**Background**

An integrator of stage acts fits musical robots into one customer's theatre at a time. It needs a stationary drumming robot: a helmeted head and chest on a column, with two arms and hands. It plays a drum kit and, between songs, lifts and holds props. The integrator places the kit and programs the show.

**Goals**

- Play at least 90 strokes a minute with each hand, using the customer's sticks: 14 to 16 mm thick, 406 mm long. A held stick must clear the floor when the arm hangs.
- Let the elbow move aside around the kit while the stick keeps its line.
- Reach at least 550 mm from shoulder to fingertip.
- Hold 3.5 kg in each hand for one minute at full reach, and a 0.1 kg stick without time limit.
- Grasp props up to 60 mm wide.
- Show a lit face, and lit lines on head and base, in a black and yellow livery.

**Constraints**

- Ten robots a year.
- At most 1,300 mm high, 750 mm wide with the arms hanging, 450 x 480 mm on the floor, and 50 kg.
- Standing free with sticks, it must not tip under a 30 N push at its top, whatever the arms do. For props it may be fixed to the floor with M8 anchors.
- 24 V DC from external supplies, 720 W in total.
- Emergency stop to IEC 60204-1, category 1, on the robot and at the operator. Motor power is off within 0.5 s and returns only after a deliberate reset. The arms may then sink, but not fall freely.
- Dry indoor stage.
- The maker has milling, turning, sawing, sheet-metal work, welding, painting and assembly in house. Suppliers nearby offer casting, moulding, extrusion, 3D printing, gear cutting, coating, springs, rubber parts and circuit boards.

## Design

**What a prop and a drum stroke ask of the arm**

I divide the arm into 237 mm from shoulder to elbow, 132 to the first wrist axis, 77 to the second and 187 to the fingertips: 633 mm. I take a prop's centre to lie between the fingers, 173 mm from the last wrist axis. With the arm level, 3.5 kg (34.3 N) gives these torques, with the arm's own weight estimated:

- shoulder: 34.3 x 0.619 = 21 Nm, plus 15 for the arm: 36 Nm
- elbow: 34.3 x 0.382 = 13 Nm, plus 5.4: 18.5 Nm
- wrist swing: 34.3 x 0.250 = 8.6 Nm, plus 2: 10.6 Nm
- wrist bend: 34.3 x 0.173 = 5.9 Nm, plus 0.8: 6.7 Nm

For a drum stroke I assume 60 N at the stick's tip, for a few milliseconds.

**Seven axes, each with its drive in the joint**

Six axes can place a stick, but then the elbow cannot wander freely. A twist in the upper arm adds the seventh axis and lets the elbow swing round a cymbal stand. Motors in the chest would lighten the arms, but their belts would have to cross up to six other joints. I put a bought actuator in each joint instead, with motor, planetary gear, encoders and driver in one case. The leads then run from drive to drive.

The two shoulder axes take 9:1 units of 20 Nm rated and 40 Nm peak, at 600 degrees/s. The other five take 40:1 units of 9 and 27 Nm, at 216 degrees/s. The upper-arm twist also sees about 18.5 Nm when the elbow is bent square. For the wrist, the small 3/7 Nm unit that works the gripper would be faster at 720 degrees/s, but the swing's 10.6 Nm is beyond its peak, and the bend's 6.7 Nm would leave nothing for a drum blow. I accept the slower wrist. The upper-arm and forearm twists hang on their drives' crossed rollers, which bear 37 Nm of tilt against an estimated 25 and 13 with a prop. In the worst pose a drum blow briefly puts 60 x 0.77 = 46 Nm on the upper one. That is too much: it needs a larger bearing, or blows under 37 / 0.77 = 48 N. The shoulder drives see at least 36 Nm of tilt with a prop; their maker must state what they bear.

**Forks where an axis crosses the arm**

At the elbow and both wrist axes the next link could hang on one side plate. At the elbow, a sideways load of up to 18.5 Nm would bend that plate across its screw holes: 18,500 / (39 x 5.5² / 6) = 94 MPa. Aluminium survives that, but the plate would spring at the end of a long stick. A second plate on an idler bearing turns the bending into a couple of 18.5 / 0.066 = 280 N. So each of these joints is a fork, with a 7 mm cheek on the drive's output and another on a 6804 bearing (elbow) or a 6802 (wrist).

The elbow axis lies 15 mm ahead of the arm's centre line, which gives the covers room to fold to 140 degrees. A hardened 4 mm pin in each of the seven joints runs in a milled arc and stops it 3 degrees past the controller's limit. The pins protect the leads and set the zeros; they are not buffers for a full-speed crash.

Links, cheeks and frames are milled from 6061-T6. Castings would still need every drive and bearing seat machined, and twenty sets a year do not carry patterns. Pocket corners are rounded for the cutter, and windows let a driver reach the screws inside.

**A hand that holds a stick**

Swinging jaws would tilt their grip as the stick's diameter changes. Mine slide on a 9 mm miniature rail, driven by a crank and two bronze links, and open to 72 mm between the pads. The drive's 3 Nm works on two jaws at 14.3 mm of travel per radian: 3,000 / (2 x 14.3) = 105 N on each side of a stick, and about 75 N on a 60 mm prop.

The stick lies in a rubber-lined V in each finger, and its butt wedges in a socket that tapers from 17 to 13 mm. Both hold 14 to 16 mm. The V hangs 238 mm above the floor and up to 320 mm of stick lies beyond it, so a stick in line with the hand would hit the floor. Slanted 50 degrees forward, the centre of its tip stays 33 to 41 mm up.

A 60 N blow acts 0.37 m from the gripper's flange: 22 Nm, or 22,000 / (4 x 21.7) = 250 N on each of four M3 screws tightened to 3 kN. At the wrist bend the blow makes 60 x 0.43 = 26 Nm, too near the peak of 27 for an assumed force. At the wrist swing it can reach 60 x 0.53 = 32 Nm, at the elbow 40 and at the shoulder 54, above their peaks of 27, 27 and 40; there the arm's inertia must carry it, and the gears may give. Before release the blow must be measured, and the strokes softened to keep it under 27 / 0.66 = 41 N, or stronger drives fitted.

**A column that stands behind a drum kit**

A welded round tube would need its flanges machined square after welding, and brackets for everything on it. A catalogue 80 x 80 mm profile of 6063-T6, sawn to 770 mm and tapped M8 in its ends, has slots for the gussets and a passage for the leads. A flat bar of 8 x 80 mm on each side closes the slots there and stiffens it.

The base is an 8 mm stainless plate with two steel ballast plates on it and a 6 mm steel sole screwed under it, 4 mm above the floor. Its feet stand 188.5 mm ahead of and behind the column's axis, and 176 mm to each side. Without the sole's 6 kg the robot would weigh 40 kg and resist 40 x 9.81 x 0.1885 = 74 Nm, less than the 2 x 40 = 80 Nm that both shoulders can put on it at peak. At 46 kg it resists 46 x 9.81 x 0.1885 = 85 Nm. Two level arms take 30 Nm of that, and the other 55 Nm allow 48 N at the crown while the arms are still. With two props the reserve falls to about 22 N. For that work, M8 anchors pass through four hollow levelling sleeves, which are run down to the floor so that the anchors do not bend the plate.

Hard strokes also rock the base. The controller therefore limits the arms' speed, acceleration and braking, so that their weight and inertia together tip the robot with at most 40 Nm, reckoned at the floor. The push adds 30 x 1.143 = 34 Nm. That makes 74 Nm, and even sideways the robot resists 46 x 9.81 x 0.176 = 79 Nm. A stop counts too: the drives' own braking ramp is set to 0.2 s, and no arm may move faster than that ramp can halt within the 40 Nm. With props, two level arms put 30 + 2 x 21 = 72 Nm on the base by their weight alone. The 40 Nm limit is therefore lifted for props, but only once the robot is anchored; the ramp stays.

**Shells and light**

Helmet, chest, base covers and arm covers are printed in PA12 with walls of about 3 mm and painted. Moulds make no sense for ten sets. Thermoformed shells would need every screw boss glued in. Visor, light bars and light lines are printed resin, inlaid in the shells.

**Power, stop and leads**

Each arm has its own 24 V, 15 A feed, and the controller shares 14 A among its drives. A safety relay first silences the drives' buses, and each drive then brakes by itself. After 0.3 s two contactors in series cut the power. Discharge resistors then load the rails, so the motors damp the sinking arms. I leave out holding brakes; the price is that the arms must be parked before power is cut. Before release the gripper must get one that keeps the jaws shut through a stop and can be opened by hand for a caught finger, because its drive then ceases to press and would drop a 3.5 kg prop. Any length this adds to the hand must be checked against the stick's floor clearance and the wrist's peak torque.

The leads climb inside the column. Slack for the shoulder axes and the upper-arm twist lies in coils. From the elbow on, loops only bend, and each is gripped on both links.

**Building and servicing it**

The base comes first, then the column, electrics, shoulder plates and chest. Each arm grows outward: each link goes onto the last output with the next drive already in it, or takes that drive straight after, and the plugs go in before the covers. In a fork the idler cheek is slid over its bearing, which lines it up, and only then screwed fast. Both halves of the housing and the chest's back come off for the electrics. The yellow chest panels are captive behind the arms.

**Check against the brief**

- **Strokes:** to be tested. A 36 degree wrist move takes 0.17 s at full speed plus an estimated 0.11 s to start and stop. Down and up again take 0.56 s, or about 107 strokes a minute.
- **Sticks, floor clearance and free elbow:** the first two are met with the hand as it is, without the gripper's brake; the lower edge of a hanging stick's tip stays at least 26 mm up. Seven axes free the elbow, but how far it gets aside within their ranges must be worked out for the kit.
- **Reach:** met, 633 mm.
- **3.5 kg:** torque not yet shown; 36 of 40 Nm at the shoulder is close for an estimated arm, and the gripper's brake will add to it. The arm must be weighed with its brake, and lightened if need be. One minute above rated torque has to be tested for heat. The grip needs a friction of 34.3 / (2 x 75) = 0.23, which dry rubber gives. Holding a prop through a stop is missed: it falls until the gripper has its brake.
- **Stick without limit:** met; an arm at full length can carry about 0.85 kg within rated torque.
- **Props of 60 mm:** met, 72 mm.
- **Light and livery:** met; a display and LED strips light the head, a strip lights each base pod, and the shells are black and yellow.
- **Ten a year:** met; no piece needs a mould or an extrusion die of its own.
- **Size:** met, 1,143 mm high, 660 mm wide, 405 x 430 mm on the floor.
- **Mass:** about 46 of 50 kg by estimate, without the grippers' brakes; to be weighed.
- **30 N push:** met by estimate with the arms still, 48 N. While they move it is open: 74 of 79 Nm is too close for an estimated mass. Mass and balance must be measured, and the controller's limit lowered or ballast added to suit. The limit may cost tempo, and whether the strokes keep theirs and a stop still ends within its 0.3 s has to be tested. M8 anchoring is provided.
- **Supply:** met, 2 x 24 V x 15 A = 720 W.
- **Stop:** met on the robot and at the operator, with a 0.3 s delay, a button 0.88 m up and a monitored reset, provided that the contactors' data show a release within the remaining 0.2 s. Each robot comes with a pendant that holds the operator's latching stop button and the reset button; its 10 m lead plugs into the socket in the base, with two poles for each stop channel and two for the reset. Damped sinking is to be tested.
- **Dry stage:** met; covers and close gaps are enough there, and the robot is not sealed against water.

The model still lacks the gripper's brake. The pendant and the controller's limits on the arms' motion are not in it either.

Two weak spots remain. The arms can reach the column and head within their ranges, and only the controller keeps them off; the poses it must bar have to be worked out and tried before release. The life of gears and crossed rollers under drum blows is unproven, and needs an endurance run once the blow is settled.

design.py (build123d, millimetres) builds the pieces and their assembly, and ends with product, the parts list, where each made piece names the folder of its shop programs. Its other words: bodies: what moves as one, the first standing still; joins: how the copies of a body hold; joints: a tree, each at 0 in the pose drawn; loops: pins that close a linkage; cables: drawn only; order: each copy with the way it comes from, and how far; show: about six seconds of the product at work; yearly: how many are made in a year; spec: the ratings, loads, sizes and flows of such a product; drives: what moves each axis; tools: tool points with their payload. Part 1 of 5:

FILE: design.py
"""Stationary drumming robot: a helmet head and chest on a column, with two seven-axis arms and sliding two-finger grippers."""

import functools
import math
from collections import defaultdict, namedtuple
from itertools import product as grid

from build123d import *


# ---------------------------------------------------------------- axes
SHOULDER_Z = 857  # J1 above the floor
SHOULDER_X = 184  # J2 from the middle
UPPER_ARM = 237  # J2 to J4
ELBOW_AHEAD = 15  # J4 ahead of the arm's centre line
FOREARM = 132  # J4 to J6
WRIST = 77  # J6 to J7
HAND = 187  # J7 to the fingertips
ROLL, SWING = 6, 1.5  # J2 outward and J6 inward, as the robot stands
RANGE = {1: (-80, 200), 2: (-10, 190), 3: (-90, 90), 4: (0, 140), 5: (-90, 90), 6: (-45, 45), 7: (-90, 90)}  # from the arm hanging plumb
# Within these ranges an arm can reach the column and the head; the controller keeps it off.
OVERRUN = 3  # degrees from the controller's limit to the stop pin; links and covers keep clear beyond it

# ---------------------------------------------------------------- screws and fits
# Screws in the arms and the frame are class 10.9 or 12.9, and are set with medium thread locker.
PITCH = {3: 0.5, 4: 0.7, 5: 0.8, 6: 1, 8: 1.25}
CLEAR = {3: 3.4, 4: 4.5, 5: 5.5, 6: 6.6, 8: 9}
HEAD_ROOM = {3: 6.2, 4: 8, 5: 10, 6: 11}
LEAD = 0.5  # lead-in chamfer
PLAY = 0.04  # comes off a made pilot, and goes on the seat of a bought drive
DOWEL_PLAY = 0.03
RELIEF = 0.2  # under a spigot or flange
SEAM = 0.3  # between a printed piece and what it meets
BOND = 0.05  # glue line
WALL = 3  # printed covers
COVER_GRIP = 3  # cover under the head of its screw
BOSS_D = 9.5
TAPPING_PILOT = 2.3

# ---------------------------------------------------------------- bought drives; origin in the output's face, z out of it
Drive = namedtuple("Drive", "d length pilot output_r output_m dowel case_r case_m back_r stop_r grams rated peak speed ratio bearing")
LARGE = Drive(98, 62, 56, 20, 5, 5, 44.5, 4, 44.5, 33.5, 900, 20, 40, 600, 9, "crossed-roller")
TWIST = Drive(57, 57, 35, 13.5, 3, 4, 25, 3, 19, 24, 380, 9, 27, 216, 40, "crossed-roller")
ELBOW = Drive(57, 53, 35, 13.5, 3, 4, 25, 3, 19, 24, 360, 9, 27, 216, 40, "crossed-roller")
SMALL = Drive(56, 46, 35, 13.5, 3, 4, 25, 3, 19, 21.5, 300, 3, 7, 720, 10, "ball")
# J3 and J5 hang on their drives' bearing, 30 x 41 x 5, which bears 37 Nm of tilt against 25 and 13 with the payload; the stop pin's hole lies outside it.
PROUD = 2  # output above the case
PILOT = 1  # output inside its link
GAP = PROUD - PILOT  # between links
OUTPUT_DEPTH = 12
OUTPUT_ANGLES, DOWEL_ANGLES, DOWEL_LENGTH = (60, 120, 240, 300), (0, 180), 3
BACK_PILOT, BACK_PILOT_DEPTH = 20, 1.5
BAY = (16, 24, 6, 22)  # socket bay in the case: width, length, depth, middle from the back
Plug = namedtuple("Plug", "body nose apart")
POWER_PLUG = Plug((15, 6.5, 10), (14, 5.5, 5), (0, 8))  # XT30 (2+2): supply and bus
BUS_PLUG = Plug((6, 6, 10), (4.2, 4, 4), (3.6, 0))  # JST GH, two poles
PLUG_WAY = 17  # a hole that lets a plug through
TRUNK, CHAIN, LOOP, SIGNAL, FLEX, WIRE = 6, 4.5, 5, 3.5, 2, 1.2  # diameters of the leads
BOOT_D, BOOT_LENGTH, BOOT_RISE = 6, 5, 2.75  # a right-angle boot on a plug; its lead lies this far above the plug's top
SADDLE, SADDLE_LANE, GROOVE = (7, 18, 6), 5, (4.6, 4.1)  # clamp for two leads of 4.5; width and depth of a groove that squeezes one
STOP_D, STOP_LENGTH, STOP_OUT, STOP_DEPTH, STOP_SLOT = 4, 16, 3.5, 3, 4.5  # hardened pin in a dowel hole of the case, and the depth and width of its arc
STOP_ANGLE, J6_STOP_ANGLE = 90, 330  # the case's two dowel holes

# ---------------------------------------------------------------- base
PLINTH = (405, 430, 38)
PLATE, PLATE_Z, PLATE_T = (385, 410), 10, 8
PLATE_TOP = PLATE_Z + PLATE_T
CORNER, CORNER_CUT, CORNER_Z, CORNER_CHAMFER = 60, 9, 8, 1.5
FOOT_IN, FOOT_D = 26.5, 48  # foot and knob from the plinth's corner
CORNER_SCREW_IN = 50
DECK_HALF, DECK_FRONT, DECK_TOP = 142, 213, 36
DECK_OPENING = (81, 135)
DECK_STEP = [(141, 0), (141, -165), (122, -186)]
DECK_SCREW, RAIL_SCREW = (105, 197), (176, 110)
DECK_RIVETS, DECK_STUD_Z = [(115, 25), (43, 26)], 14
ANCHOR, ANCHOR_SLEEVE, ANCHOR_PITCH = (172, 137), (16, 24), 1.5  # for M8 floor anchors, beside the feet: place; thread and length of the sleeve
CORNER_SLOT, COLLAR_SLOT = (3.2, 2.5, 17), (11, 1.5)  # width, depth, height; width, height
FRONT_RECESS = (90, 10, 26, 5)  # width, height, middle, depth
BALLAST, BALLAST_X, BALLAST_SCREW = (50, 360, 12), 111, 150
SOLE, SOLE_NOTCH, SOLE_SCREW = (344, 400, 6), (26, 76), ((125, 190), 156)  # ballast under the base plate, notched round the feet and the anchor sleeves
PILLAR, PILLAR_LENGTH = (114, 100), 100
HOUSING_ROWS = [(38, 86, 138, 3), (46, 86, 138, 3), (55, 90, 148, 4), (87, 91, 158, 5), (134, 87, 135, 5)]  # z, half width, half depth, corner
HOUSING_RIDGE = [(68, 133), (76, 145), (83, 145), (86.5, 133)]
HOUSING_HUMP = [(56, 133), (118, 142), (131, 142), (134, 133)]
HOUSING_LUG, LUG_TOP, HOUSING_COLLAR = (56, 163), 45, 51
HOUSING_RIVET, HOUSING_TOP_RIVET, POD_TOP_RIVET = (81, 77), (53, -114), (8, 71)
NAME_PLATE, NAME_SCREW = (156, 44, 1.5), (72, 17)
PANEL_WINDOW = (122, 47, 118)  # width, from and to
POD_X = 126
POD_ROWS = [  # z, inner side, outer side, half depth, light face from and to, corner
    (38, -31, 14, 132, -8, 4, 12), (46, -31, 17, 138, -7, 8, 14), (55, -33, 28, 150, -5, 17, 18), (87, -33, 33, 160, -5, 18, 21),
    (135, -33, 29, 134, -6, 16, 18), (143, -28, 17, 126, -8, 11, 12)]
POD_TAPER, POD_LEAD = 5, (-90, 62)  # narrower at the back; y and z of the hole for its lead
LIGHT_BAR = [(-4, 56.5), (16.5, 56.5), (17.5, 87), (15.5, 137), (8, 142), (-4, 137)]
BAR_T, BAR_LEDGE = 2, 2
BAR_RIVETS = [(-6.5, 58.5), (19, 58.5), (-6.5, 88.5), (20.5, 88.5), (-6.5, 133), (18.5, 133)]
STRIP, POD_STRIP = (8, 2, 60), (6, -128, 92)  # LED strip: width, thickness, length
TRAY, TRAY_T, TRAY_Z, TRAY_SCREW = (156, 132), 3, 24, (66, 70)  # width and reach to the front
PANEL_Y, PANEL_WIDTH, PANEL_TOP, TRAY_BEND = 134, 130, 121, 3
STOP_SOCKET, USB_SOCKET, INLETS = (-14, 98), (14, 98), ((44, 100), (-44, 100))  # x, z
ARM_FUSES, SMALL_FUSES = ((44, 64), (-44, 64)), ((14, 60), (-14, 60))
PANEL_PARTS = {"Power inlet": (20, INLETS), "USB socket": (16, [USB_SOCKET]), "Stop socket": (16, [STOP_SOCKET]), "Fuse holder 2 A": (16, SMALL_FUSES), "Fuse holder 15 A": (16, ARM_FUSES)}
UNIT_Y, UNIT_X, CONTACTOR_X = -112, -64, 48.5  # a row before the column, and one beside it
UNITS = {  # size, and x, y and angle of each copy
    "Contactor": ((42, 38, 56), [(-CONTACTOR_X, UNIT_Y, 0), (CONTACTOR_X, UNIT_Y, 0)]), "Precharge unit": ((20, 38, 45), [(0, UNIT_Y, 0)]),
    "Converter": ((38, 28, 20), [(UNIT_X, -29, 90)]), "CAN adapter": ((38, 28, 16), [(UNIT_X, 29, 90)])}
TERMINAL, TERMINAL_PITCH, TERMINAL_ROW = (6.5, 6.5, 2), 10, 8  # two rows in a unit's top
Resistor = namedtuple("Resistor", "body screw")
SMALL_RESISTOR, LARGE_RESISTOR = Resistor((14, 28, 14.5), (9.9, 9.15)), Resistor((14, 49, 14.5), (10.7, 19.85))  # aluminium cases of 25 and 50 W
RESISTOR_FOOT, RESISTOR_PIN = 2, 10
DISCHARGE_AT = (32, 102)  # the discharge resistors lie behind the column
RELAY_X, RELAY = 63, (22.5, 100, 90)  # the safety relay stands beside the column
UNIT_EAR = 4.5  # its screws from the body

# ---------------------------------------------------------------- column
COLUMN, COLUMN_TOP, COLUMN_CORNER = 80, 788, 4  # catalogue profile 80 x 80, light, slot 8
SLOT_X, SLOT_MOUTH, SLOT_LIP, SLOT_WIDTH, SLOT_FLANK, SLOT_DEPTH = 20, 8, 4.5, 20, 7, 12.25  # its T-slots, for M6 nuts
PORT, PORT_D, PORT_THREAD, COLUMN_WALL = 20, 6.8, 20, 3  # its screw ports and wall
COLUMN_CORE = [(7.8, -37), (7.8, -32), (13.8, -26), (13.8, -16.5)]  # an eighth of its hollow
FLAT_T, FLAT_SCREW_Z = 8, (100, 420, 740)  # a stock flat bar on each side
COLUMN_HALF = (COLUMN / 2 + FLAT_T, COLUMN / 2)
SLOT_NUT = (14, 18, 4.5, 3.5)  # width, length, thickness, nose
TRUNK_HOLES, TRUNK_D, TRUNK_WINDOW = (72, 94, 116), 14, (20, 72)
GUSSET, GUSSET_WIDTH, GUSSET_WALL, GUSSET_HOLE = 40, 28, 6, 24

# ---------------------------------------------------------------- chest; z from J1
FRAME_X, FRAME_Y, FRAME_T = 68, 55, 10  # shoulder plates
CAP_Z, CAP_T, TOP_Z, TOP_T = COLUMN_TOP - SHOULDER_Z, 12, 50, 10
REBATE_1, FRAME_SCREW_Y, FRAME_BORE, FRAME_TOP_Z = 1, 40, 82, 62
FRAME_LEVELS = (CAP_Z + CAP_T / 2, TOP_Z + TOP_T / 2)
J1_RECESS = 2
J1_X = FRAME_X + J1_RECESS + PROUD
CABLE_SLOT, COLLAR_NOTCH = (30, 8, 53), 16  # angle, width, reach; depth in the collar
COLLAR_REACH, LINER_WALL, LINER_LEVELS = 48.5, 1.3, (-1, 4, 9.5, 16)
CHEST_ROWS = [  # z, half width, front, back, corner across, corner deep
    (-85, 78, -60, 72, 8, 6), (-72, 84, -70, 90, 5, 6), (-52, 87, -74, 96, 4, 8), (-17, 87, -84, 96, 23, 24), (61, 85, -81, 96, 25, 22), (84, 79, -57, 74, 21, 12)]
SIDE_PANEL = [(60, 90), (60, 84), (63, 61), (66.5, -14), (84.5, -50), (100, -50), (100, 90)]
CHEST_RECESS = [(44, -29), (52, -38), (52, -90)]
CHEST_SCOOP = [(22, -55), (32, -68), (32, -90)]
CHEST_SEAMS = [[(53, 82), (54.5, 63)], [(57, -19), (74, -51)], [(56, -39), (62.5, -54)]]
CHEST_RIVETS, PANEL_RIVET, PANEL_SEAM = [(54, -33), (48, 66), (71, -56)], (83, 0), [(76, 52), (81, 43)]
CHEST_PLATE, CHEST_PLATE_SCREW = (110, 73, 1.5), (46, 30)
CHEST_LAMP, LAMP_LENS, LAMP_BODY = (39, -66), (9, 15, 2), (6.5, 12.5, 5)
SHELL_SCREW_X, PANEL_SCREW = (44, 63), (46, 42)  # x under the chest plate, and of the lower screws; y and z
BOARD, BOARD_X, BOARD_HOLE_X, SPACER = (44, 128, 1.6), 34, 17, 5
BOARD_NOTCH = 12  # in a board's top edge, round the boss for an upper screw of the chest's back
RESISTOR_X, THERMAL_FUSE, FUSE_TAB = 48, (4, 14, 8), 0.8  # brake resistors on the top plate, each with a thermal fuse against its flank
STOP_BUTTON_Z = 25  # in the chest's back, 0.88 m above the floor
NECK_D, NECK_BORE, NECK_FLANGE, NECK_LENGTH, NECK_SCREW_R, NECK_TOP_R = 36, 22, 58, 75, 23.5, 14.5

# ---------------------------------------------------------------- head; z from HEAD_Z
HEAD_Z = 1000
HELMET = [(43, -52), (56, -23), (66, 7), (72.5, 40), (74.5, 69), (66, 103), (48.5, 125), (27, 138), (0, 143)]  # half width, z
HELMET_LONG, HELMET_LEAN, HELMET_Y = 1.23, 0.15, -18  # depth over width, lean of the face and middle at z = 0
HELMET_SEAM, GUIDE_END, INLAY = -6, -24, 1.5
VISOR = [(0, 80), (14, 78.5), (28, 72), (42, 66), (52, 67), (60, 72), (58, 58), (46.5, 26), (37, 6), (24, -19)]
VISOR_LEDGE = 3
GUIDE_WIDTH, GUIDE_SLIT = 4, 1.8  # the slits let the light into the guides
CROWN_GUIDE = [(5.5, 85), (4, 98), (1.2, 111), (3.5, 124), (6.5, 139)]
BROW_GUIDE = [(66, 83), (57, 76), (45, 71.5), (32, 76), (18, 84.5), (19, 101), (23, 119), (29, 131)]
EDGE_GUIDE = [(63.5, 63), (53, 28), (40.5, -8)]
CHEEK_GUIDE = [(47.5, -7), (44.5, -14), (41, -22)]
JAW_Z = -37
CHIN_ROWS = [(-78, [(24, -91), (29, -86), (30, -70), (30, -7)]), (-62, [(18, -102), (36, -88), (42, -62), (41, -7)]), (JAW_Z, [(23, -105), (43, -86), (52, -56), (52, -7)])]
CHIN_UNDERCUT = [(-84, -80), (-58, -56), (0, -56), (0, -80)]
MOUTH, NOSE, CHEEK_BAND = [(17, -63), (26, -76)], [(3.5, -37), (9, -19)], [(44, -37), (38, -24), (22, -20)]
NOSE_RIB, CHIN_RIVETS = (3, -6), [(12, -22.5), (23, -24.5)]  # width and top of the rib over the visor
CHIN_SCREW = (30, -45)
EAR, EAR_TILT, EAR_TOE, EAR_SCREW = (72, -10, 14), 13, 9, 20
EAR_PROFILE = [(0, 9), (18, 9), (19, 10.5), (27, 10.5), (30.5, 8), (30.5, 4), (28, 4), (28, 1), (35, 1), (35, 0), (39.5, 0), (42, -3), (42, -26), (0, -26)]
HEAD_FRAME_Y, HEAD_FRAME = -32, [(22, -3), (46, 6), (46, 28), (62, 35), (62, 48), (55, 74), (30, 105), (22, 111)]
HEAD_SPINE = (29, 3.5, 78)  # half width, thickness and height: bears a push on the crown
FACE_SCREWS, NAPE_SCREW = ((57, 42), (22, 104)), (38, 60, 48)
DISPLAY, DISPLAY_Y, DISPLAY_Z, DISPLAY_SCREW = (74, 5), -62, 39, 42
DIFFUSER, DIFFUSER_T = [(27, -22), (43, 10), (52, 36), (52, 66), (44, 83)], 1.5
LIGHT_BOARD, LIGHT_BOARD_HOLE, LIGHT_BOARD_Y, LIGHT_BOARD_Z = (56, 48, 1.6), (24, 20), -26, 52

# ---------------------------------------------------------------- shoulder
COLLAR_D, COLLAR_BORE, COLLAR_FROM, COLLAR_TO, COLLAR_GRIP = 110, 78, -J1_RECESS, 36, 3
COLLAR_SPIGOT = [(FRAME_BORE / 2 - LEAD, COLLAR_FROM), ((FRAME_BORE - PLAY) / 2, COLLAR_FROM + LEAD), ((FRAME_BORE - PLAY) / 2, 0), (COLLAR_D / 2, 0)]
COLLAR_NECK_D, COLLAR_STEP, COLLAR_GROOVE = 103, 17, (30, 32)
COLLAR_NECK = [(COLLAR_D / 2, COLLAR_STEP - 1), (COLLAR_D / 2 - 1, COLLAR_STEP), (COLLAR_NECK_D / 2, COLLAR_STEP), (COLLAR_NECK_D / 2, COLLAR_TO - 1), (COLLAR_NECK_D / 2 - 1, COLLAR_TO)]
COLLAR_ROOM = [(49, COLLAR_TO), (48.5, COLLAR_TO - LEAD), (48.5, COLLAR_GRIP)]
HUB_FLOOR, HUB_BORE, HUB_TUBE, HUB_FOOT, HUB_RIM, HUB_FROM, HUB_TO = 6, 52, 58, 76, 97, 43, 60  # its rim ends short of the J2 drive, where the yoke swings through
COLLAR_BLOCK = (26, 58)  # width and height of the block on the collar's neck
HUB_LIP, HUB_SCREW, HUB_THREAD = 3, (18.5, 30), 19
BRACKET_Y, BRACKET_T, BRACKET_POCKET = LARGE.length / 2, 8, 4.5
BRACKET_END = J1_X + HUB_FROM + HUB_LIP - SHOULDER_X
BRACKET_OUTLINE = [(-16, 40), (-24, 48.5), (-52, 48.5), (BRACKET_END, 33)]
YOKE_T, YOKE_R, YOKE_STRAP, YOKE_END = 8, 47.5, 38, 63
YOKE_SCREW, YOKE_THREAD = ((31, 49), (12, 57)), 14  # two rows: 1.2 kN a screw at the peak torque of J1
YOKE_Y, YOKE_GROOVE = BRACKET_Y - PILOT, 3
YOKE_TOP, YOKE_CORNER, YOKE_STEP, YOKE_NECK, YOKE_FLOOR, J3_BACK, YOKE_BOTTOM = 35, 8, 62, 72, 66, 72, 80
CRADLE_R, YOKE_POCKET, YOKE_CABLE, YOKE_SLIT = 50.5, (30, -19, 27), 58.5, 6
SHOULDER_CAP = [(0, 12), (35.5, 12), (36.5, 11), (37.5, 7.5), (40.5, 7.5), (41, 9), (44, 9), (48.5, 6), (50, 3), (50, -7.5), (47.8, -7.5), (47.8, 2), (44, 5.3), (35, 5.3), (33, 9.5), (0, 9.5)]
SHOULDER_CAP_SCREW, SHOULDER_CAP_RIVET, BACK_CAP_SCREW = (12.5, -28), (15, -36), 20
SPOOL_CORE, SPOOL_RIM, SPOOL_WIDTH, SPOOL_FLOOR = 25.5, 42, 22, 7.5  # the back cap is a spool for the lead across J2
SPOOL_COIL = 28  # radius of that coil at its tightest; it opens to 39 as the arm rises
BACK_CAP = [(0, 0), (SPOOL_CORE, 0), (SPOOL_CORE, SPOOL_WIDTH), (SPOOL_RIM, SPOOL_WIDTH), (SPOOL_RIM, SPOOL_WIDTH + 1.5), (SPOOL_RIM - 1, SPOOL_WIDTH + 2.5),
            (SPOOL_CORE - 2, SPOOL_WIDTH + 2.5), (SPOOL_CORE - 2, SPOOL_FLOOR), (0, SPOOL_FLOOR)]
CAP_SKIRT = [(YOKE_STRAP + 0.5, 0), (YOKE_STRAP + 0.5, 4), (YOKE_STRAP - 1.5, 5.5), (12, 6)]
CAP_LOBE = [(-24, -35), (-24, -63), (-37, -64), (-43, -69), (-49, -67), (-51, -60), (-39, -35)]

# ---------------------------------------------------------------- upper arm and elbow; from J4
J3_FACE = J3_BACK + TWIST.length
BACK_WALL, RING_WALL, LINK_WALL = 6, 3, 3
LINK_TOP, LINK_FLOOR, NECK_FRONT, NECK_BACK = UPPER_ARM - J3_FACE + PILOT, 6, 28.5, 26
LINK_FRONT, LINK_STEP = -7, (89, 75)
KEY_WINDOW, LINK_CORNER, LINK_BLEND = (33, 26), 8.2, 60  # lets the driver through to the output's screws
KEY_LAND = 12  # below J4, the window ends on a blunt land in the back of the ring
GLAND, J4_CLOCK = (14, 42), 30  # the J4 sockets lean back by this angle
OUTLET_Z, OUTLET_WINDOW, OUTLET_PLATE, OUTLET_SCREW = 35, (22, 12, 3.2), (40, 10, 44), (15, 22)  # the lead for J5 leaves by the link's back; the plate's width, from and to
OUTLET_SADDLE, OUTLET_SLANT = (44, 27), 45  # y and z of its saddle, which points down and back
GLAND_SLOT, GLAND_EYE = 8.2, 13  # the gland sits in a keyhole, whose eye lets its nut and the plug through
ARM_COVER_ROWS = [  # z from J2, half outline
    (-171, [(14, -33), (21, -32.5), (27, -30.5), (31.5, -26), (32.5, 0)]), (-144, [(16, -46), (28, -42.5), (39, -32.5), (47, -16), (47, 0)]),
    (-82, [(19, -46), (29, -42.5), (39.5, -32.5), (47, -16), (47, 0)]), (-76, [(17, -42), (26, -38.5), (35.5, -29.5), (42, -15), (42, 0)])]
ARM_COVER_RIVETS = [(14, -141.5), (43.5, -92), (43.5, -134), (12, -168)]
ARM_COVER_SEAM = [(41, -84), (41, -143), (35, -157)]
ARM_COVER_HEM = [(15, -171), (34, -161), (50, -161), (50, -175)]
ARM_COVER_SCREW, ARM_COVER_TIE = (15, -143), (37, -138)  # both at the back
DUCT_X, DUCT_Y, DUCT_Z, DUCT_D, DUCT_GAP = -50, -7, (-92, -148), 11, 5
GUARD_TOP = 65
GUARD_OUTLINE = [(-10, GUARD_TOP), (-10, 51), (-11.5, 50), (-11.5, 35), (-22, 27), (-31, 15), (-34.5, 2), (-34, -9), (-26, -23), (-13, -32.5), (0, -35), (0, GUARD_TOP)]
GUARD_BARS = [(-10, 34), (-29.5, 16), (-33, -8), (-13, -31.5)]
GUARD_SCREW, GUARD_R, GUARD_RIVETS = (10, 58), 36.3, [(19, 22.5), (20, 8), (20, -16)]

# ---------------------------------------------------------------- forks, forearm and wrist
CHEEK_T, REBATE, BRIDGE_FROM, BRIDGE_T, BRIDGE_HALF, BRIDGE_SCREW = 7, 1.5, 37, 9, 24, 17
BRIDGE_TO, BRIDGE_THREAD = BRIDGE_FROM + BRIDGE_T, {4: 7.5, 3: 6}
ELBOW_CHEEK_R, WRIST_CHEEK_R, HAND_CHEEK_R = 31, 33, 28.5
Idler = namedtuple("Idler", "bore outside width inner_ring axle axle_bore")
WRIST_IDLER = Idler(15, 24, 5, 17.9, 17, 11)  # 6802
ELBOW_IDLER = Idler(20, 32, 7, 23.8, 21, 16)  # 6804
SHAFT_FIT, SEAT_FIT, AXLE_FIT = 0.005, 0.02, 0.04  # the inner ring is tight on k5, the outer floats in H7, the axle is pressed in
TRUNK_GROMMET = (TRUNK_D, 11, COLUMN_WALL)  # hole, bore and wall
CAP_SCREW_R, DOME_SCREW_R, DISC_SCREW_R, SLEEVE_SCREW_X = 15.5, 20, 27, 9
DISC_NOTCH, SLEEVE_NOTCH = (7, 2.5, 1), (17, 27)  # in the rim of the wrist's disc; round the plugs
ELBOW_CAP = [(0, 11.5), (14, 11.5), (14.5, 10.7), (19.5, 10.7), (20, 11.5), (23.5, 11.5), (25, 10.3), (32, 4), (32, 0), (29.5, 0), (29.5, 3), (22.5, 8.8), (0, 8.8)]
ELBOW_DOME = [(0, 16), (14, 16), (14.5, 15.2), (19.5, 15.2), (20, 16), (22.5, 16), (24, 14.5), (32, 5), (32, 0), (29.5, 0), (29.5, 4), (21.5, 13.3), (0, 13.3)]
DOME_LIP, DOME_FLOAT = 2, 0.5  # wall of the lip over the bearing's outer ring, and the room in which that ring floats
WRIST_CAP = [(0, 10), (2.5, 10), (3, 9.2), (4.5, 9.2), (5, 10), (29.5, 10), (30.5, 9), (31, 7.5), (33.5, 7), (36.5, 3), (36.5, -6.5), (33.3, -6.5), (33.3, 3), (29, 7), (0, 7)]
HAND_CAP = [(0, 12.5), (10, 12.5), (10.5, 11.7), (12, 11.7), (12.5, 12.5), (18, 12.5), (21, 9.5), (21, 4), (20, 4), (20, 2), (22, 2), (22, 0), (17.5, 0), (17.5, 9.5), (0, 9.5)]
FOREARM_ROWS = [(8.5, 41, 27, 14), (-2, 41, 32, 20), (-26, 38.5, 33, 25), (-47, 35.5, 33, 28)]  # z from the bridge, half width, half depth, corner
FOREARM_RIVETS, FOREARM_BOSS = [(21, -3.5), (21, -7.5)], (28, -42.5)
HAND_SLOT, KNUCKLE_RIVET = (21, 1.6, -35), (-1, -5)  # width, height and middle of the slot in the hem of the hand's cover
HAND_ROWS = [(8.5, 37, 27, 14), (-3, 37, 33, 22), (-8, 34, 33, 26), (-38, 33.5, 33, 28)]
FRAME_TOP, FRAME_FLOOR = FOREARM - BRIDGE_TO - ELBOW.length + PILOT, 4
WRIST_NECK, WRIST_STRAP, WRIST_END, WRIST_SCREW, WRIST_SINK = 35, 22, 46.5, (5.5, 41), 2.3  # from J6
WRIST_WINDOW, CLAMP, CLAMP_SCREW_Y = (24, 39), (15.5, 48, 12), 19  # clamp: width, depth, height
CLAMP_TONGUE, CLAMP_WAY = 5, 5.8  # its tongue in the frame's window, and the height of the way for the leads
FOREARM_SADDLE, WRIST_SADDLE = (17, -19), (25, 22)  # y and z of the saddles on both sides of the forearm's cover and of its frame
HAND_JAW, HAND_JAW_BORE, HAND_TIE = (37.5, 9.5, -19.5), 4.6, (33.5, -6)  # the hand's covers pinch each lead of 5 behind its plug: reach, depth and foot of a jaw; x and z of its screw
WRIST_COVER_SCREW, BADGE, BADGE_Z, BADGE_Y = (19, 22), (26, 1.5), 6, -34

# ---------------------------------------------------------------- gripper; z from the output of its drive
CRANK_R, CRANK_T, CRANK_HUB, CRANK_AT, CRANK_RANGE = 22, 4, 19, 140, (-104, 5)  # the pads open to 72; at the drive's rated torque they press a stick with 100 N
CRANK_ARM, CRANK_ARM_Z = 8, (-2, -6.5)  # width, top and underside of its arms, which swing under the crossbar's flange
ROD_LENGTH, ROD_T, ROD_ROOM, ROD_EYE, JAW_PIN_Y = 44, 2.5, 3, 4, 14.5  # its room is the length of the screw's shoulder
ROD_PIN, ROD_BORE, PIN_SEAT = 4, 4.03, 3.97  # the pin runs in the rod and is pressed into the jaw
CRANK_PIN = (CRANK_R * math.cos(math.radians(CRANK_AT)), CRANK_R * math.sin(math.radians(CRANK_AT)))
JAW_X = CRANK_PIN[0] + math.sqrt(ROD_LENGTH**2 - (JAW_PIN_Y - CRANK_PIN[1]) ** 2)
CROSSBAR, CROSSBAR_Z, CROSSBAR_END, CROSSBAR_GRIP = (185, 12, 8), -5, 13, 9.5
# A blow's 22 Nm pulls with 250 N on each of the flange's four outer screws, which are tightened to 3 kN.
FLANGE_BORE, FLANGE_RIM, FLANGE_R, FLANGE_T, FLANGE_LIP = 20, 26.5, 30.5, 3.5, 4  # radii of bore, rim and outside; the lip centres it on the drive's case
FLANGE_GAP, FLANGE_KEYWAY = 13, 7  # let the crank's arms through, and the heads of the screws
RAIL, RAIL_PITCH, RAIL_SCREWS = (170, 9, 6.5), 20, (-60, 0, 60)  # MGN9
CARRIAGE, CARRIAGE_HOLES, CARRIAGE_THREAD, GUIDE_HEIGHT = (39.9, 20, 8), (8, 7.5), 3, 10  # MGN9H
RAIL_Z = CROSSBAR_Z - CROSSBAR[2]
JAW_TOP, JAW = RAIL_Z - GUIDE_HEIGHT, (25, 40, 9)
JAW_GRIP = 5.5  # jaw under the heads of its screws, whose tips stay clear of the floors of the carriage's threads
TIP_Z = BRIDGE_TO + SMALL.length - HAND
FINGER_ROWS = [  # z, from x, to x, half depth; x from the jaw
    (-36, -13, 12, 17), (-43, -10, 10, 11.5), (-63, -19, -1, 11.5), (-64.5, -18, -3.5, 10), (-66.5, -19.5, -4, 10), (-68, -23, -3.5, 13), (-73, -23.5, -5, 13),
    (-75, -23.5, -7.5, 12), (-82, -24, -10.5, 12), (TIP_Z, -24, -16, 12)]
KNUCKLE, KNUCKLE_HALF, KNUCKLE_BLOCK = (0, -29, 14.5), 23.5, [(-10, -28), (-10, -8), (-6, 0), (4, 0), (8, -8), (8, -28)]
BALL_ROWS = [(7, 22, 15, 13), (12, 23.5, 17.5, 16), (20, 21.5, 16.5, 15), (27, 16, 13, 12), (31, 11, 10.5, 9)]  # x, half depth, half height, corner
BALL_Z, FINGER_SCREW, FINGER_GRIP = -11.5, (-8, 15.5), 4
# A stick of 14 to 16 lies in a rubber-lined V in each finger, and its butt is wedged in the palm's tapered socket.
GRASP_Z, STICK_SLANT = -81, 50  # middle of the V, and the stick's angle ahead of the hand
VEE_APEX, VEE_FLOOR, VEE_PAD_AT = -16.5, -19.5, 7.25  # x from the jaw; middle of a pad along its flank
PAD_T, VEE_PAD, VEE_PAD_SUNK, TIP_PAD, TIP_PAD_SUNK, PAD_RIM = 2, (4.5, 16), 1.5, 10.5, 0.5, 1.2  # the pads lie in recesses
PALM, PALM_NECK, PALM_SCREW_Y, PALM_GRIP = (21, 40, 15), 4, 13, 11  # width, depth and height under the rail
PALM_LUG, PALM_LUG_ROOT = (10, 17.5, -10), 8.5  # width, reach and top of the crossbar's lugs, and the reach of their full height
PALM_ARM = [(10.5, -14), (10.5, -34.5), (45, -34.5), (76, -8), (68, -4), (36, -14)]  # y, z
BUTT_SOCKET, BUTT_TAPER, BUTT_OUTSIDE = (80, 106), (17, 13), 24  # from the V along the stick; diameters


# ================================================================ planes, screw seats and features
X, Y, Z = Vector(1, 0, 0), Vector(0, 1, 0), Vector(0, 0, 1)
BOTTOM = (Align.CENTER, Align.CENTER, Align.MIN)
TOP = (Align.CENTER, Align.CENTER, Align.MAX)
FAR = 300


def level(z):
    return Plane.XY.offset(z)


def elevation(y):
    """Seen from the front: x across, z up; it extrudes toward the front."""
    return Plane.XZ.offset(-y)


def flank(x):
    """Seen from the side: y across, z up; it extrudes along +x."""
    return Plane.YZ.offset(x)


def both(v):
    return (-v, v)


def symmetric(half):
    """A whole outline from its right half."""
    return [*half, *[(-u, v) for u, v in reversed(half) if u]]


def seats(way, xs, ys, zs):
    """Places of screws: the origin under the head, z toward the head."""
    return [Plane(p, z_dir=way).location for p in grid(xs, ys, zs)]


def circle(place, r, angles, z=0):
    return [place * Rot(0, 0, a) * Pos(r, 0, z) for a in angles]


def seen_from(origin, places):
    return [origin.inverse() * p for p in places]


def block(xs, ys, zs, mode=Mode.ADD):
    with Locations((min(xs), min(ys), min(zs))):
        Box(abs(xs[1] - xs[0]), abs(ys[1] - ys[0]), abs(zs[1] - zs[0]), align=Align.MIN, mode=mode)


def rounds(places, d, start, end, mode=Mode.ADD):
    with Locations(*[p * Pos(0, 0, (start + end) / 2) for p in places]):
        Cylinder(d / 2, abs(end - start), mode=mode)


def holes(places, d, start, end):
    rounds(places, d, start, end, Mode.SUBTRACT)


def lead_in(places, d, z):
    """Chamfers the mouth, at z, of a bore that goes down from there."""
    with Locations(*[p * Pos(0, 0, z) for p in places]):
        Cone(d / 2 - LEAD, d / 2 + LEAD, 2 * LEAD, align=TOP, mode=Mode.SUBTRACT)


def clearance(places, m, grip, sunk=0):
    holes(places, CLEAR[m], 0, -grip)
    if sunk:
        holes(places, HEAD_ROOM[m], 0, sunk)


def countersinks(places, grip):
    """For ISO 10642 M3."""
    holes(places, CLEAR[3], 0, -grip)
    with Locations(*places):
        Cone(CLEAR[3] / 2, CLEAR[3], CLEAR[3] / 2, align=TOP, mode=Mode.SUBTRACT)


def tapped(places, m, grip, depth):
    """A blind thread that begins one grip under the head, with its core hole beyond."""
    holes(places, m, -grip, -grip - depth)
    holes(places, m - PITCH[m], -grip, -grip - depth - 2 * PITCH[m])


def prism(plane, outline, amount, mode=Mode.ADD):
    with BuildSketch(plane) as sketch:
        Polygon(*outline, align=None)
    extrude(sketch.sketch, amount, dir=plane.z_dir, mode=mode)


def turned(profile, mode=Mode.ADD):
    with BuildSketch(Plane.XZ) as sketch:
        Polygon(*profile, align=None)
    revolve(sketch.sketch, Axis.Z, mode=mode)


def inset(outline, by):
    """An anticlockwise outline, moved inward."""
    points, moved = [Vector(*p) for p in outline], []
    for a, b, c in zip(points[-1:] + points, points, points[1:] + points[:1]):
        n, m = Z.cross((b - a).normalized()), Z.cross((c - b).normalized())
        p = b + (n + m) * (by / (1 + n.dot(m)))
        moved.append((p.X, p.Y))
    return moved


def faceted(rows, wall=0):
    """A body of flat facets through rows of (z, outline), or the room inside its wall."""
    return Solid.make_loft([Wire.make_polygon([(x, y, z) for x, y in inset(outline, wall)]) for z, outline in rows], ruled=True)


def between(body, low, high):
    return body.intersect(Solid.make_box(2 * FAR, 2 * FAR, high - low, Plane((-FAR, -FAR, low)))).solids()[0]


def hollow(room, bosses=(), grip=COVER_GRIP, d=BOSS_D):
    """Takes the room out of a cover, and leaves a boss round each of its screws."""
    posts = [Solid.make_cylinder(d / 2, FAR, Plane(p * Pos(0, 0, -grip))) for p in bosses]
    add(room.cut(*posts) if posts else room, mode=Mode.SUBTRACT)


def cover_screws(places, sunk=40):
    holes(places, CLEAR[3], 0, -COVER_GRIP)
    holes(places, HEAD_ROOM[3] + SEAM, 0, sunk)


def heads(places_, d):
    """Small heads that are printed with their cover"""
    rounds(places_, d, -1, 0.6)
    holes(places_, d / 3, 0.1, 0.6)


def rivets(body, spots, d=3):
    """Heads on the front of a cover, at these x and z."""
    hits = [min(body.shells()[0].find_intersection_points(Axis((x, -FAR, z), Y)), key=lambda hit: hit[0].Y) for x, z in spots]
    heads([Plane(point, z_dir=normal).location for point, normal in hits], d)


def paired(spots):
    return [(s * x, z) for x, z in spots for s in both(1)]


def saddle_screws(saddles):
    return [s * Pos(0, 0, SADDLE[2]) for s in saddles]


def side_saddles(x, y, z):
    """Places of a saddle on each side of a link; their leads run from front to back."""
    return [Plane((s * x, y, z), Y, X * s).location for s in both(1)]


def resistor_seats(resistor):
    return [Pos(s * resistor.screw[0], s * resistor.screw[1], RESISTOR_FOOT) for s in both(1)]


def other_hand(piece):
    with BuildPart() as p:
        add(mirror(piece, Plane.YZ, mode=Mode.PRIVATE))
    return p.part


# ---------------------------------------------------------------- the faces of a drive
def case_angles(drive):
    return range(30, 360, 60) if drive is LARGE else range(0, 360, 60)


def output_screws(drive, face, floor):
    return circle(face, drive.output_r, OUTPUT_ANGLES, floor)


def back_face(drive, case):
    return case * Pos(0, 0, -drive.length) * Rot(0, 180, 0)


def back_screws(drive, case, grip):
    return circle(back_face(drive, case), drive.back_r, case_angles(drive) if drive is LARGE else range(45, 360, 90), grip)


def half_span(drive):
    """Half the width of the ring round a drive."""
    return (drive.length - PROUD + BACK_WALL) / 2


def output_seat(drive, face, floor, axis=None, middle=0):
    """Pilot, dowel holes and screw holes of a link on a drive's output, and the arc in which that axis's stop pin runs. One dowel clocks it, the other goes free."""
    holes([face], drive.pilot + PLAY, -PILOT, 0)
    lead_in([face * Rot(180, 0, 0)], drive.pilot + PLAY, PILOT)
    for dowel, d in zip(circle(face, drive.output_r, DOWEL_ANGLES), (drive.dowel + DOWEL_PLAY, CLEAR[drive.dowel])):
        holes([dowel], d, 0, floor + 1.5)
    clearance(output_screws(drive, face, floor), drive.output_m, floor)
    if axis:
        half = (RANGE[axis][1] - RANGE[axis][0]) / 2 + OVERRUN - math.degrees((STOP_SLOT - STOP_D) / 2 / drive.stop_r)
        with BuildSketch(Plane(face * Pos(0, 0, -PILOT))) as slot:
            SlotArc(Edge.make_circle(drive.stop_r, start_angle=middle - half, end_angle=middle + half), STOP_SLOT)
        extrude(slot.sketch, STOP_DEPTH, dir=Plane(face).z_dir, mode=Mode.SUBTRACT)


def drive_ring(drive, case, idler):
    """Bore of the ring round a drive, and the holes of its back wall for the screws and the idler axle."""
    holes([case], drive.d + PLAY, -PROUD, -drive.length)
    lead_in([case], drive.d + PLAY, -PROUD)
    holes([back_face(drive, case)], idler.axle, 0, BACK_WALL)
    lead_in([case], idler.axle, -drive.length)
    clearance(back_screws(drive, case, RING_GRIP), 3, RING_GRIP, BACK_WALL)


def bearing_seat(outside, idler):
    """Through seat of an idler bearing, from a cheek's outer face. The cheek is slid over the bearing, which lines it up."""
    holes([outside], idler.outside + SEAT_FIT, 0, -CHEEK_T)
    lead_in([outside * Pos(0, 0, -CHEEK_T) * Rot(180, 0, 0)], idler.outside + SEAT_FIT, 0)


RING_GRIP, BRIDGE_GRIP, CHEEK_FLOOR, CHEEK_GRIP = 2.8, 5, CHEEK_T - PILOT, CHEEK_T - REBATE
DOWNWARD = Plane((0, 0, 0), X, -Z).location  # a drive along the arm, its stop pin to the front
ACROSS = Plane((0, 0, 0), Z, X).location  # a drive across the arm, its sockets up and down
FORWARD = Plane((0, 0, 0), X, -Y).location
QUARTER = Rot(0, 0, 90)


# ================================================================ base
FOOT_AT = (PLINTH[0] / 2 - FOOT_IN, PLINTH[1] / 2 - FOOT_IN)
CORNERS = [Pos(sx * PLINTH[0] / 2, sy * PLINTH[1] / 2) * Rot(0, 0, a) for sx, sy, a in ((-1, -1, 0), (1, -1, 90), (1, 1, 180), (-1, 1, 270))]
CORNER_SCREW = Pos(CORNER_SCREW_IN, CORNER_SCREW_IN, PLATE_TOP + 13)
PORT_SCREWS = seats(-Z, both(PORT), both(PORT), [PLATE_Z])
GUSSETS = [Rot(0, 0, a) * Pos(x, -COLUMN / 2, PLATE_TOP) for a in (0, 180) for x in both(SLOT_X)]
GUSSET_SCREWS = [Pos(0, -GUSSET_HOLE, GUSSET_WALL), Pos(0, -GUSSET_WALL, GUSSET_HOLE) * FORWARD]
BALLAST_SCREWS = seats(Z, both(BALLAST_X), both(BALLAST_SCREW), [PLATE_TOP + BALLAST[2]])
DECK_SCREWS = seats(Z, both(DECK_SCREW[0]), both(DECK_SCREW[1]), [PLATE_TOP + 13])
RAIL_SEATS = seats(Z, both(RAIL_SCREW[0]), both(RAIL_SCREW[1]), [PLATE_TOP + 13])
HOUSING_SCREWS = seats(Z, both(HOUSING_LUG[0]), both(HOUSING_LUG[1]), [LUG_TOP])
PILLARS = seats(Z, both(PILLAR[0]), both(PILLAR[1]), [PLATE_TOP])
TRAY_SCREWS = seats(Z, both(TRAY_SCREW[0]), both(TRAY_SCREW[1]), [TRAY_Z + TRAY_T])
UNIT_PLACES = {name: [Pos(x, y, TRAY_Z + TRAY_T) * Rot(0, 0, a) for x, y, a in spots] for name, (_, spots) in UNITS.items()}
UNIT_SCREWS = [place * Pos(x, 0, 3) for name, (size, _) in UNITS.items() for place in UNIT_PLACES[name] for x in both(size[0] / 2 + UNIT_EAR)]
DISCHARGERS = [Pos(x, DISCHARGE_AT[1], TRAY_Z + TRAY_T) * QUARTER for x in both(DISCHARGE_AT[0])]
DISCHARGE_SCREWS = [place * s for place in DISCHARGERS for s in resistor_seats(SMALL_RESISTOR)]
RELAY_SCREWS = seats(Z, [RELAY_X], both(RELAY[1] / 2 + UNIT_EAR), [TRAY_Z + TRAY_T + 3])
ANCHORS = seats(Z, both(ANCHOR[0]), both(ANCHOR[1]), [0])
SOLE_PLACE = Pos(0, 0, PLATE_Z - SOLE[2])
SOLE_SCREWS = [SOLE_PLACE * s for s in seats(-Z, both(SOLE_SCREW[0][0]), both(SOLE_SCREW[0][1]), [0]) + seats(-Z, both(SOLE_SCREW[1]), [0], [0])]
PLATE_THREADS = {
    4: DECK_SCREWS + RAIL_SEATS + HOUSING_SCREWS + TRAY_SCREWS,
    5: PILLARS + [c * CORNER_SCREW for c in CORNERS],
    6: [g * GUSSET_SCREWS[0] for g in GUSSETS] + SOLE_SCREWS,
    8: BALLAST_SCREWS + seats(Z, both(FOOT_AT[0]), both(FOOT_AT[1]), [PLATE_TOP])}


def make_base_plate():
    with BuildPart() as p:
        with BuildSketch():
            RectangleRounded(*PLATE, 8)
            for m, places in PLATE_THREADS.items():
                with Locations(*[(s.position.X, s.position.Y) for s in places]):
                    Circle(m / 2, mode=Mode.SUBTRACT)
            with GridLocations(2 * PORT, 2 * PORT, 2, 2):
                Circle(CLEAR[8] / 2, mode=Mode.SUBTRACT)
            with GridLocations(2 * ANCHOR[0], 2 * ANCHOR[1], 2, 2):  # it drums standing free, and is anchored for work with a payload
                Circle(ANCHOR_SLEEVE[0] / 2, mode=Mode.SUBTRACT)
        extrude(amount=PLATE_T)
    return p.part


def make_ballast_plate():
    with BuildPart() as p:
        with BuildSketch():
            RectangleRounded(BALLAST[0], BALLAST[1], 6)
            with Locations(*[(0, y) for y in both(BALLAST_SCREW)]):
                Circle(5, mode=Mode.SUBTRACT)
            with Locations(*[(PILLAR[0] - BALLAST_X, y) for y in both(PILLAR[1])]):
                Circle(9, mode=Mode.SUBTRACT)
        extrude(amount=BALLAST[2])
    return p.part


def make_sole_plate():
    """Under the base plate; origin in the middle of its underside."""
    tips = BALLAST_SCREWS + HOUSING_SCREWS + [g * GUSSET_SCREWS[0] for g in GUSSETS]  # these screws end flush with the base plate
    with BuildPart() as p:
        with BuildSketch():
            Rectangle(*SOLE[:2])
            with GridLocations(SOLE[0] - SOLE_NOTCH[0], SOLE[1] - SOLE_NOTCH[1], 2, 2):
                Rectangle(*SOLE_NOTCH, mode=Mode.SUBTRACT)
            with GridLocations(2 * PORT, 2 * PORT, 2, 2):  # round the heads of the column's screws
                Circle(9, mode=Mode.SUBTRACT)
            with Locations(*[(s.position.X, s.position.Y) for s in tips]):
                Circle(5, mode=Mode.SUBTRACT)
        extrude(amount=SOLE[2])
        with Locations(*seen_from(SOLE_PLACE, SOLE_SCREWS)):
            CounterSinkHole(CLEAR[6] / 2, FLAT_SINK / 2, SOLE[2], 90)
    return p.part


def make_corner_block():
    """Origin at the plinth's corner on the floor; it wraps the corner of the base plate."""
    rim = (PLINTH[0] - PLATE[0]) / 2 - SEAM
    with BuildPart() as p:
        prism(level(CORNER_Z), [(CORNER_CUT, 0), (CORNER, 0), (CORNER, CORNER), (0, CORNER), (0, CORNER_CUT)], PLINTH[2] - CORNER_Z)
        chamfer(p.faces().sort_by(Axis.Z)[-1].edges(), CORNER_CHAMFER)
        with BuildSketch(level(CORNER_Z)):
            with Locations((rim, rim)):
                RectangleRounded(2 * CORNER, 2 * CORNER, 7, align=Align.MIN)
        extrude(amount=PLATE_TOP - CORNER_Z, mode=Mode.SUBTRACT)
        with BuildSketch(level(CORNER_Z)):  # the slot in the corner runs out below
            with Locations((CORNER_CUT / 2, CORNER_CUT / 2)):
                SlotOverall(2 * CORNER_SLOT[1], CORNER_SLOT[0], rotation=45)
        extrude(amount=CORNER_SLOT[2], mode=Mode.SUBTRACT)
        clearance([Pos(FOOT_IN, FOOT_IN, PLINTH[2])], 8, PLINTH[2])
        clearance([CORNER_SCREW], 5, PLINTH[2], PLINTH[2])
    return p.part

def make_deck():
    """Front or rear half of the plinth's cover."""
    width, height, middle, depth = FRONT_RECESS
    posts = [s for s in DECK_SCREWS + HOUSING_SCREWS if s.position.Y < 0]
    with BuildPart() as p:
        prism(flank(-DECK_HALF), [(-SEAM, PLATE_Z), (-DECK_FRONT + 5, PLATE_Z), (-DECK_FRONT, PLATE_TOP), (-DECK_FRONT, DECK_TOP - 1.5), (-DECK_FRONT + 1.5, DECK_TOP), (-SEAM, DECK_TOP)], 2 * DECK_HALF)
        prism(level(DECK_TOP), symmetric([(x, min(y, -SEAM)) for x, y in DECK_STEP]), PLINTH[2] - DECK_TOP)
        block(both(FAR), (0, -PLATE[1] / 2 - SEAM), (0, PLATE_TOP), Mode.SUBTRACT)
        block(both(DECK_HALF - WALL), (0, -PLATE[1] / 2), (0, PLINTH[2] - WALL), Mode.SUBTRACT)
        block(both(DECK_HALF - WALL), (DECK_STEP[1][1], -PLATE[1] / 2), (DECK_TOP - WALL, DECK_TOP))
        block(both(DECK_OPENING[0] + 2), (-SEAM, -DECK_OPENING[1] - 2), (PLATE_TOP, DECK_TOP))
        block(both(DECK_OPENING[0]), (0, -DECK_OPENING[1]), (0, FAR), Mode.SUBTRACT)
        block(both(1), (-DECK_OPENING[1] - 1, -PLATE[1] / 2), (PLATE_TOP, DECK_TOP))  # rib
        rounds([Pos(s.position.X, s.position.Y) for s in posts], 13, PLATE_TOP, DECK_TOP)
        clearance(posts, 4, FAR, 10)
        holes([s for s in PILLARS if s.position.Y < 0], 14, 0, FAR)
        holes([s for s in BALLAST_SCREWS if s.position.Y < 0], 16, 0, 6)
        block(both(width / 2), (-FAR, depth - DECK_FRONT), (middle - height / 2, middle + height / 2), Mode.SUBTRACT)
        block(both(width / 2 - 4), (1.5 - DECK_FRONT, depth - DECK_FRONT), (middle - height / 2 + 1.5, middle - 1))
        rivets(p.part, [*paired(DECK_RIVETS), (0, DECK_STUD_Z)])
    return p.part


def make_side_rail():
    """Origin in its outer face."""
    width, half = PLINTH[0] / 2 - DECK_HALF - SEAM, PLINTH[1] / 2 - CORNER - SEAM
    edge = (PLATE[0] - PLINTH[0]) / 2 + SEAM
    screws = seen_from(Pos(PLINTH[0] / 2, 0, 0), [s for s in RAIL_SEATS if s.position.X > 0])
    with BuildPart() as p:
        prism(elevation(half), [(-width, PLATE_TOP), (edge, PLATE_TOP), (edge, PLATE_Z), (-5, PLATE_Z), (-1, PLATE_TOP), (-1, PLINTH[2] - 2), (-3, PLINTH[2]), (-width, PLINTH[2])], 2 * half)
        room = Solid.make_box(width - WALL + edge, 2 * (half - WALL), PLINTH[2] - WALL - PLATE_TOP, Plane((WALL - width, WALL - half, PLATE_TOP)))
        hollow(room, screws, 13, 13)
        clearance(screws, 4, 13, 10)
    return p.part


def housing_outline(half, depth, cut):
    return symmetric([(half - cut, -depth), (half, cut - depth), (half, depth - cut), (half - cut, depth)])


def name_plate_place():
    (z0, _, y0, _), (z1, _, y1, _) = HOUSING_ROWS[-2:]
    return Plane((0, -(y0 + y1) / 2, (z0 + z1) / 2), X, (0, z0 - z1, y0 - y1)).location * Pos(0, 0, -0.8)


NAME_SCREWS = seats(Z, both(NAME_SCREW[0]), both(NAME_SCREW[1]), [NAME_PLATE[2]])


def housing():
    """The cover over the electrics, round the column; its halves come off one at a time."""
    rows = [(z, housing_outline(*r)) for z, *r in HOUSING_ROWS]
    top = rows[-1][0]
    add(faceted(rows))
    for s in both(1):
        ends = [Wire.make_polygon([(s * x, y, min(z, high)) for x, z in HOUSING_RIDGE]) for y, high in ((130, FAR), (-122, top + 1.5))]
        add(Solid.make_loft(ends, ruled=True))
    prism(flank(-HOUSING_RIDGE[1][0]), HOUSING_HUMP, 2 * HOUSING_RIDGE[1][0])
    block(both(HOUSING_COLLAR), both(HOUSING_COLLAR), (top, top + 6))
    add(between(faceted(rows, WALL + 0.5), 0, top - WALL), mode=Mode.SUBTRACT)
    block(*[both(half + 0.5) for half in COLUMN_HALF], (0, FAR), Mode.SUBTRACT)
    for x, y in grid(both(HOUSING_LUG[0]), both(1)):
        block((x - 5, x + 5), (y * (HOUSING_ROWS[0][2] - 1), y * (HOUSING_LUG[1] + 5)), (PLINTH[2], LUG_TOP))
    clearance(HOUSING_SCREWS, 4, LUG_TOP - PLINTH[2])


def make_housing_front():
    plate = name_plate_place()
    with BuildPart() as p:
        housing()
        with BuildSketch(flank(-FAR / 2)):
            with Locations((POD_LEAD[0], PLINTH[2])):
                SlotCenterToCenter(2 * (POD_LEAD[1] - PLINTH[2]), 8, rotation=90)  # over the leads of the pods
        extrude(amount=FAR, mode=Mode.SUBTRACT)
        with Locations(plate):
            Box(NAME_PLATE[0] + 2 * SEAM, NAME_PLATE[1] + 2 * SEAM, 3, align=BOTTOM, mode=Mode.SUBTRACT)
        rounds([plate * s for s in NAME_SCREWS], 7, -2, -10.5)
        holes([plate * s for s in NAME_SCREWS], TAPPING_PILOT, 0, -11)
        lower = Plane((0, -HOUSING_ROWS[2][2], HOUSING_ROWS[2][0]), X, (0, HOUSING_ROWS[2][0] - HOUSING_ROWS[3][0], HOUSING_ROWS[2][2] - HOUSING_ROWS[3][2]))
        prism(lower.offset(-1), symmetric([(60, 0.5), (51, 14)]), 2, Mode.SUBTRACT)
        with BuildSketch(elevation(1 - HOUSING_COLLAR)):
            with Locations((0, HOUSING_ROWS[-1][0] + 2.5)):
                SlotOverall(*COLLAR_SLOT)
        extrude(amount=2, mode=Mode.SUBTRACT)
        rivets(p.part, paired([HOUSING_RIVET]), 2.4)
        heads(seats(Z, both(HOUSING_TOP_RIVET[0]), HOUSING_TOP_RIVET[1:], [HOUSING_ROWS[-1][0]]), 3)
        split(bisect_by=elevation(-SEAM))
    return p.part


def make_housing_back():
    with BuildPart() as p:
        housing()
        block(both(PANEL_WINDOW[0] / 2), (PANEL_Y - 5, FAR), PANEL_WINDOW[1:], Mode.SUBTRACT)
        split(bisect_by=elevation(SEAM), keep=Keep.BOTTOM)
    return p.part


def make_plate(size, screws):
    with BuildPart() as p:
        with BuildSketch():
            Rectangle(size[0], size[1])
            chamfer(vertices(), 2.5)
        extrude(amount=size[2])
        chamfer(p.faces().sort_by(Axis.Z)[-1].edges(), 0.6)
        holes(screws, 3.2, 0, -size[2])
    return p.part


def make_name_plate():
    return make_plate(NAME_PLATE, NAME_SCREWS)


@functools.cache
def pod_body(wall=0):
    rows = [(z, [(a, -y), (b, -y), (x1, c - y), (x1 - POD_TAPER, y - c), (b - POD_TAPER, y), (a, y), (x0, y - c), (x0, c - y)]) for z, x0, x1, y, a, b, c in POD_ROWS]
    return faceted(rows, wall)


POD_SEATS = [Pos(PILLAR[0] - POD_X, -PILLAR[1], POD_ROWS[-1][0]), Pos(PILLAR[0] - POD_X, PILLAR[1], PLATE_TOP + PILLAR_LENGTH + 16)]


@functools.cache
def make_pod_left():
    top, (x, y, z) = POD_ROWS[-1][0], POD_STRIP
    with BuildPart() as bed:
        prism(elevation(y + 6), LIGHT_BAR, 60)
        add(pod_body(BAR_T + BOND), mode=Mode.SUBTRACT)
    with BuildPart() as p:
        add(pod_body())
        add(between(pod_body(WALL + 0.5), 0, top - WALL), mode=Mode.SUBTRACT)
        rounds([Pos(s.position.X, s.position.Y) for s in POD_SEATS], 16, PLATE_TOP + PILLAR_LENGTH, top - 1)
        holes(POD_SEATS, CLEAR[5], 0, -30)
        holes(POD_SEATS[1:], HEAD_ROOM[5], 0, 20)
        add(bed.part, mode=Mode.SUBTRACT)
        prism(elevation(y + 6), inset(LIGHT_BAR, SEAM + BAR_LEDGE), 60, Mode.SUBTRACT)
        block((x - 6, x + 6), (y + 6, y + 9), (z - STRIP[2] / 2 - 2, top - 2))  # carries the LED strip
        holes(seats(-X, [POD_ROWS[2][1]], [POD_LEAD[0]], [POD_LEAD[1]]), 8, 5, -8)
        rivets(pod_body(), BAR_RIVETS, 2.4)
        heads([Pos(*POD_TOP_RIVET, top)], 3)
    return p.part


@functools.cache
def make_light_bar_left():
    with BuildPart() as p:
        prism(elevation(POD_STRIP[1] + 5), inset(LIGHT_BAR, SEAM), 60)
        add(pod_body(), mode=Mode.INTERSECT)
        add(pod_body(BAR_T), mode=Mode.SUBTRACT)
    return p.part


def make_tray():
    """Floor for the electrics, with the connector panel bent up at the back."""
    top, inner = TRAY_Z + TRAY_T, PANEL_Y - TRAY_T
    with BuildPart() as p:
        with BuildSketch(flank(-PANEL_WIDTH / 2)) as bent:
            Polygon((100, TRAY_Z), (PANEL_Y, TRAY_Z), (PANEL_Y, PANEL_TOP), (inner, PANEL_TOP), (inner, top), (100, top), align=None)
            fillet(bent.vertices().filter_by(lambda v: (round(v.X), round(v.Y)) == (inner, top)), TRAY_BEND)
            fillet(bent.vertices().filter_by(lambda v: (round(v.X), round(v.Y)) == (PANEL_Y, TRAY_Z)), TRAY_BEND + TRAY_T)
        extrude(amount=PANEL_WIDTH)
        block(both(TRAY[0] / 2), (-TRAY[1], TRAY_BACK), (TRAY_Z, top))
        prism(level(0), TRAY_OPENING, FAR, Mode.SUBTRACT)
        holes(TRAY_SCREWS, CLEAR[4], 0, -TRAY_T)
        holes(UNIT_SCREWS + RELAY_SCREWS + DISCHARGE_SCREWS, 3, 0, -10)
        for (x, z), d in PANEL_HOLES:
            holes(seats(Y, [x], [PANEL_Y], [z]), d, 0, -TRAY_T)
    return p.part


TRAY_BACK = PANEL_Y - 14
TRAY_OPENING = symmetric([(36, -84), (36, -42), (50, -42), (50, 42), (36, 42), (36, 84)])
PANEL_HOLES = [(at, m + 0.4) for m, spots in PANEL_PARTS.values() for at in spots]


# ================================================================ column
def all_round(side):
    return [p for k in range(4) for p in [((x, y), (-y, x), (-x, -y), (y, -x))[k] for x, y in side]]


def column_section():
    """Outline and core of the slotted profile."""
    face = -COLUMN / 2
    slot = [(-SLOT_MOUTH / 2, face), (-SLOT_MOUTH / 2, face + SLOT_LIP), (-SLOT_WIDTH / 2, face + SLOT_LIP), (-SLOT_WIDTH / 2, face + SLOT_FLANK), (-SLOT_MOUTH / 2, face + SLOT_DEPTH)]
    half = [(SLOT_X + x, y) for x, y in symmetric(slot)]
    side = lambda h: [(-x, y) for x, y in reversed(h)] + h
    return all_round([*side(half), (-face, face)]), all_round(side(COLUMN_CORE))


COLUMN_LENGTH = COLUMN_TOP - PLATE_TOP
PORT_SEATS = seats(Z, both(PORT), both(PORT), [COLUMN_LENGTH]) + seats(-Z, both(PORT), both(PORT), [0])
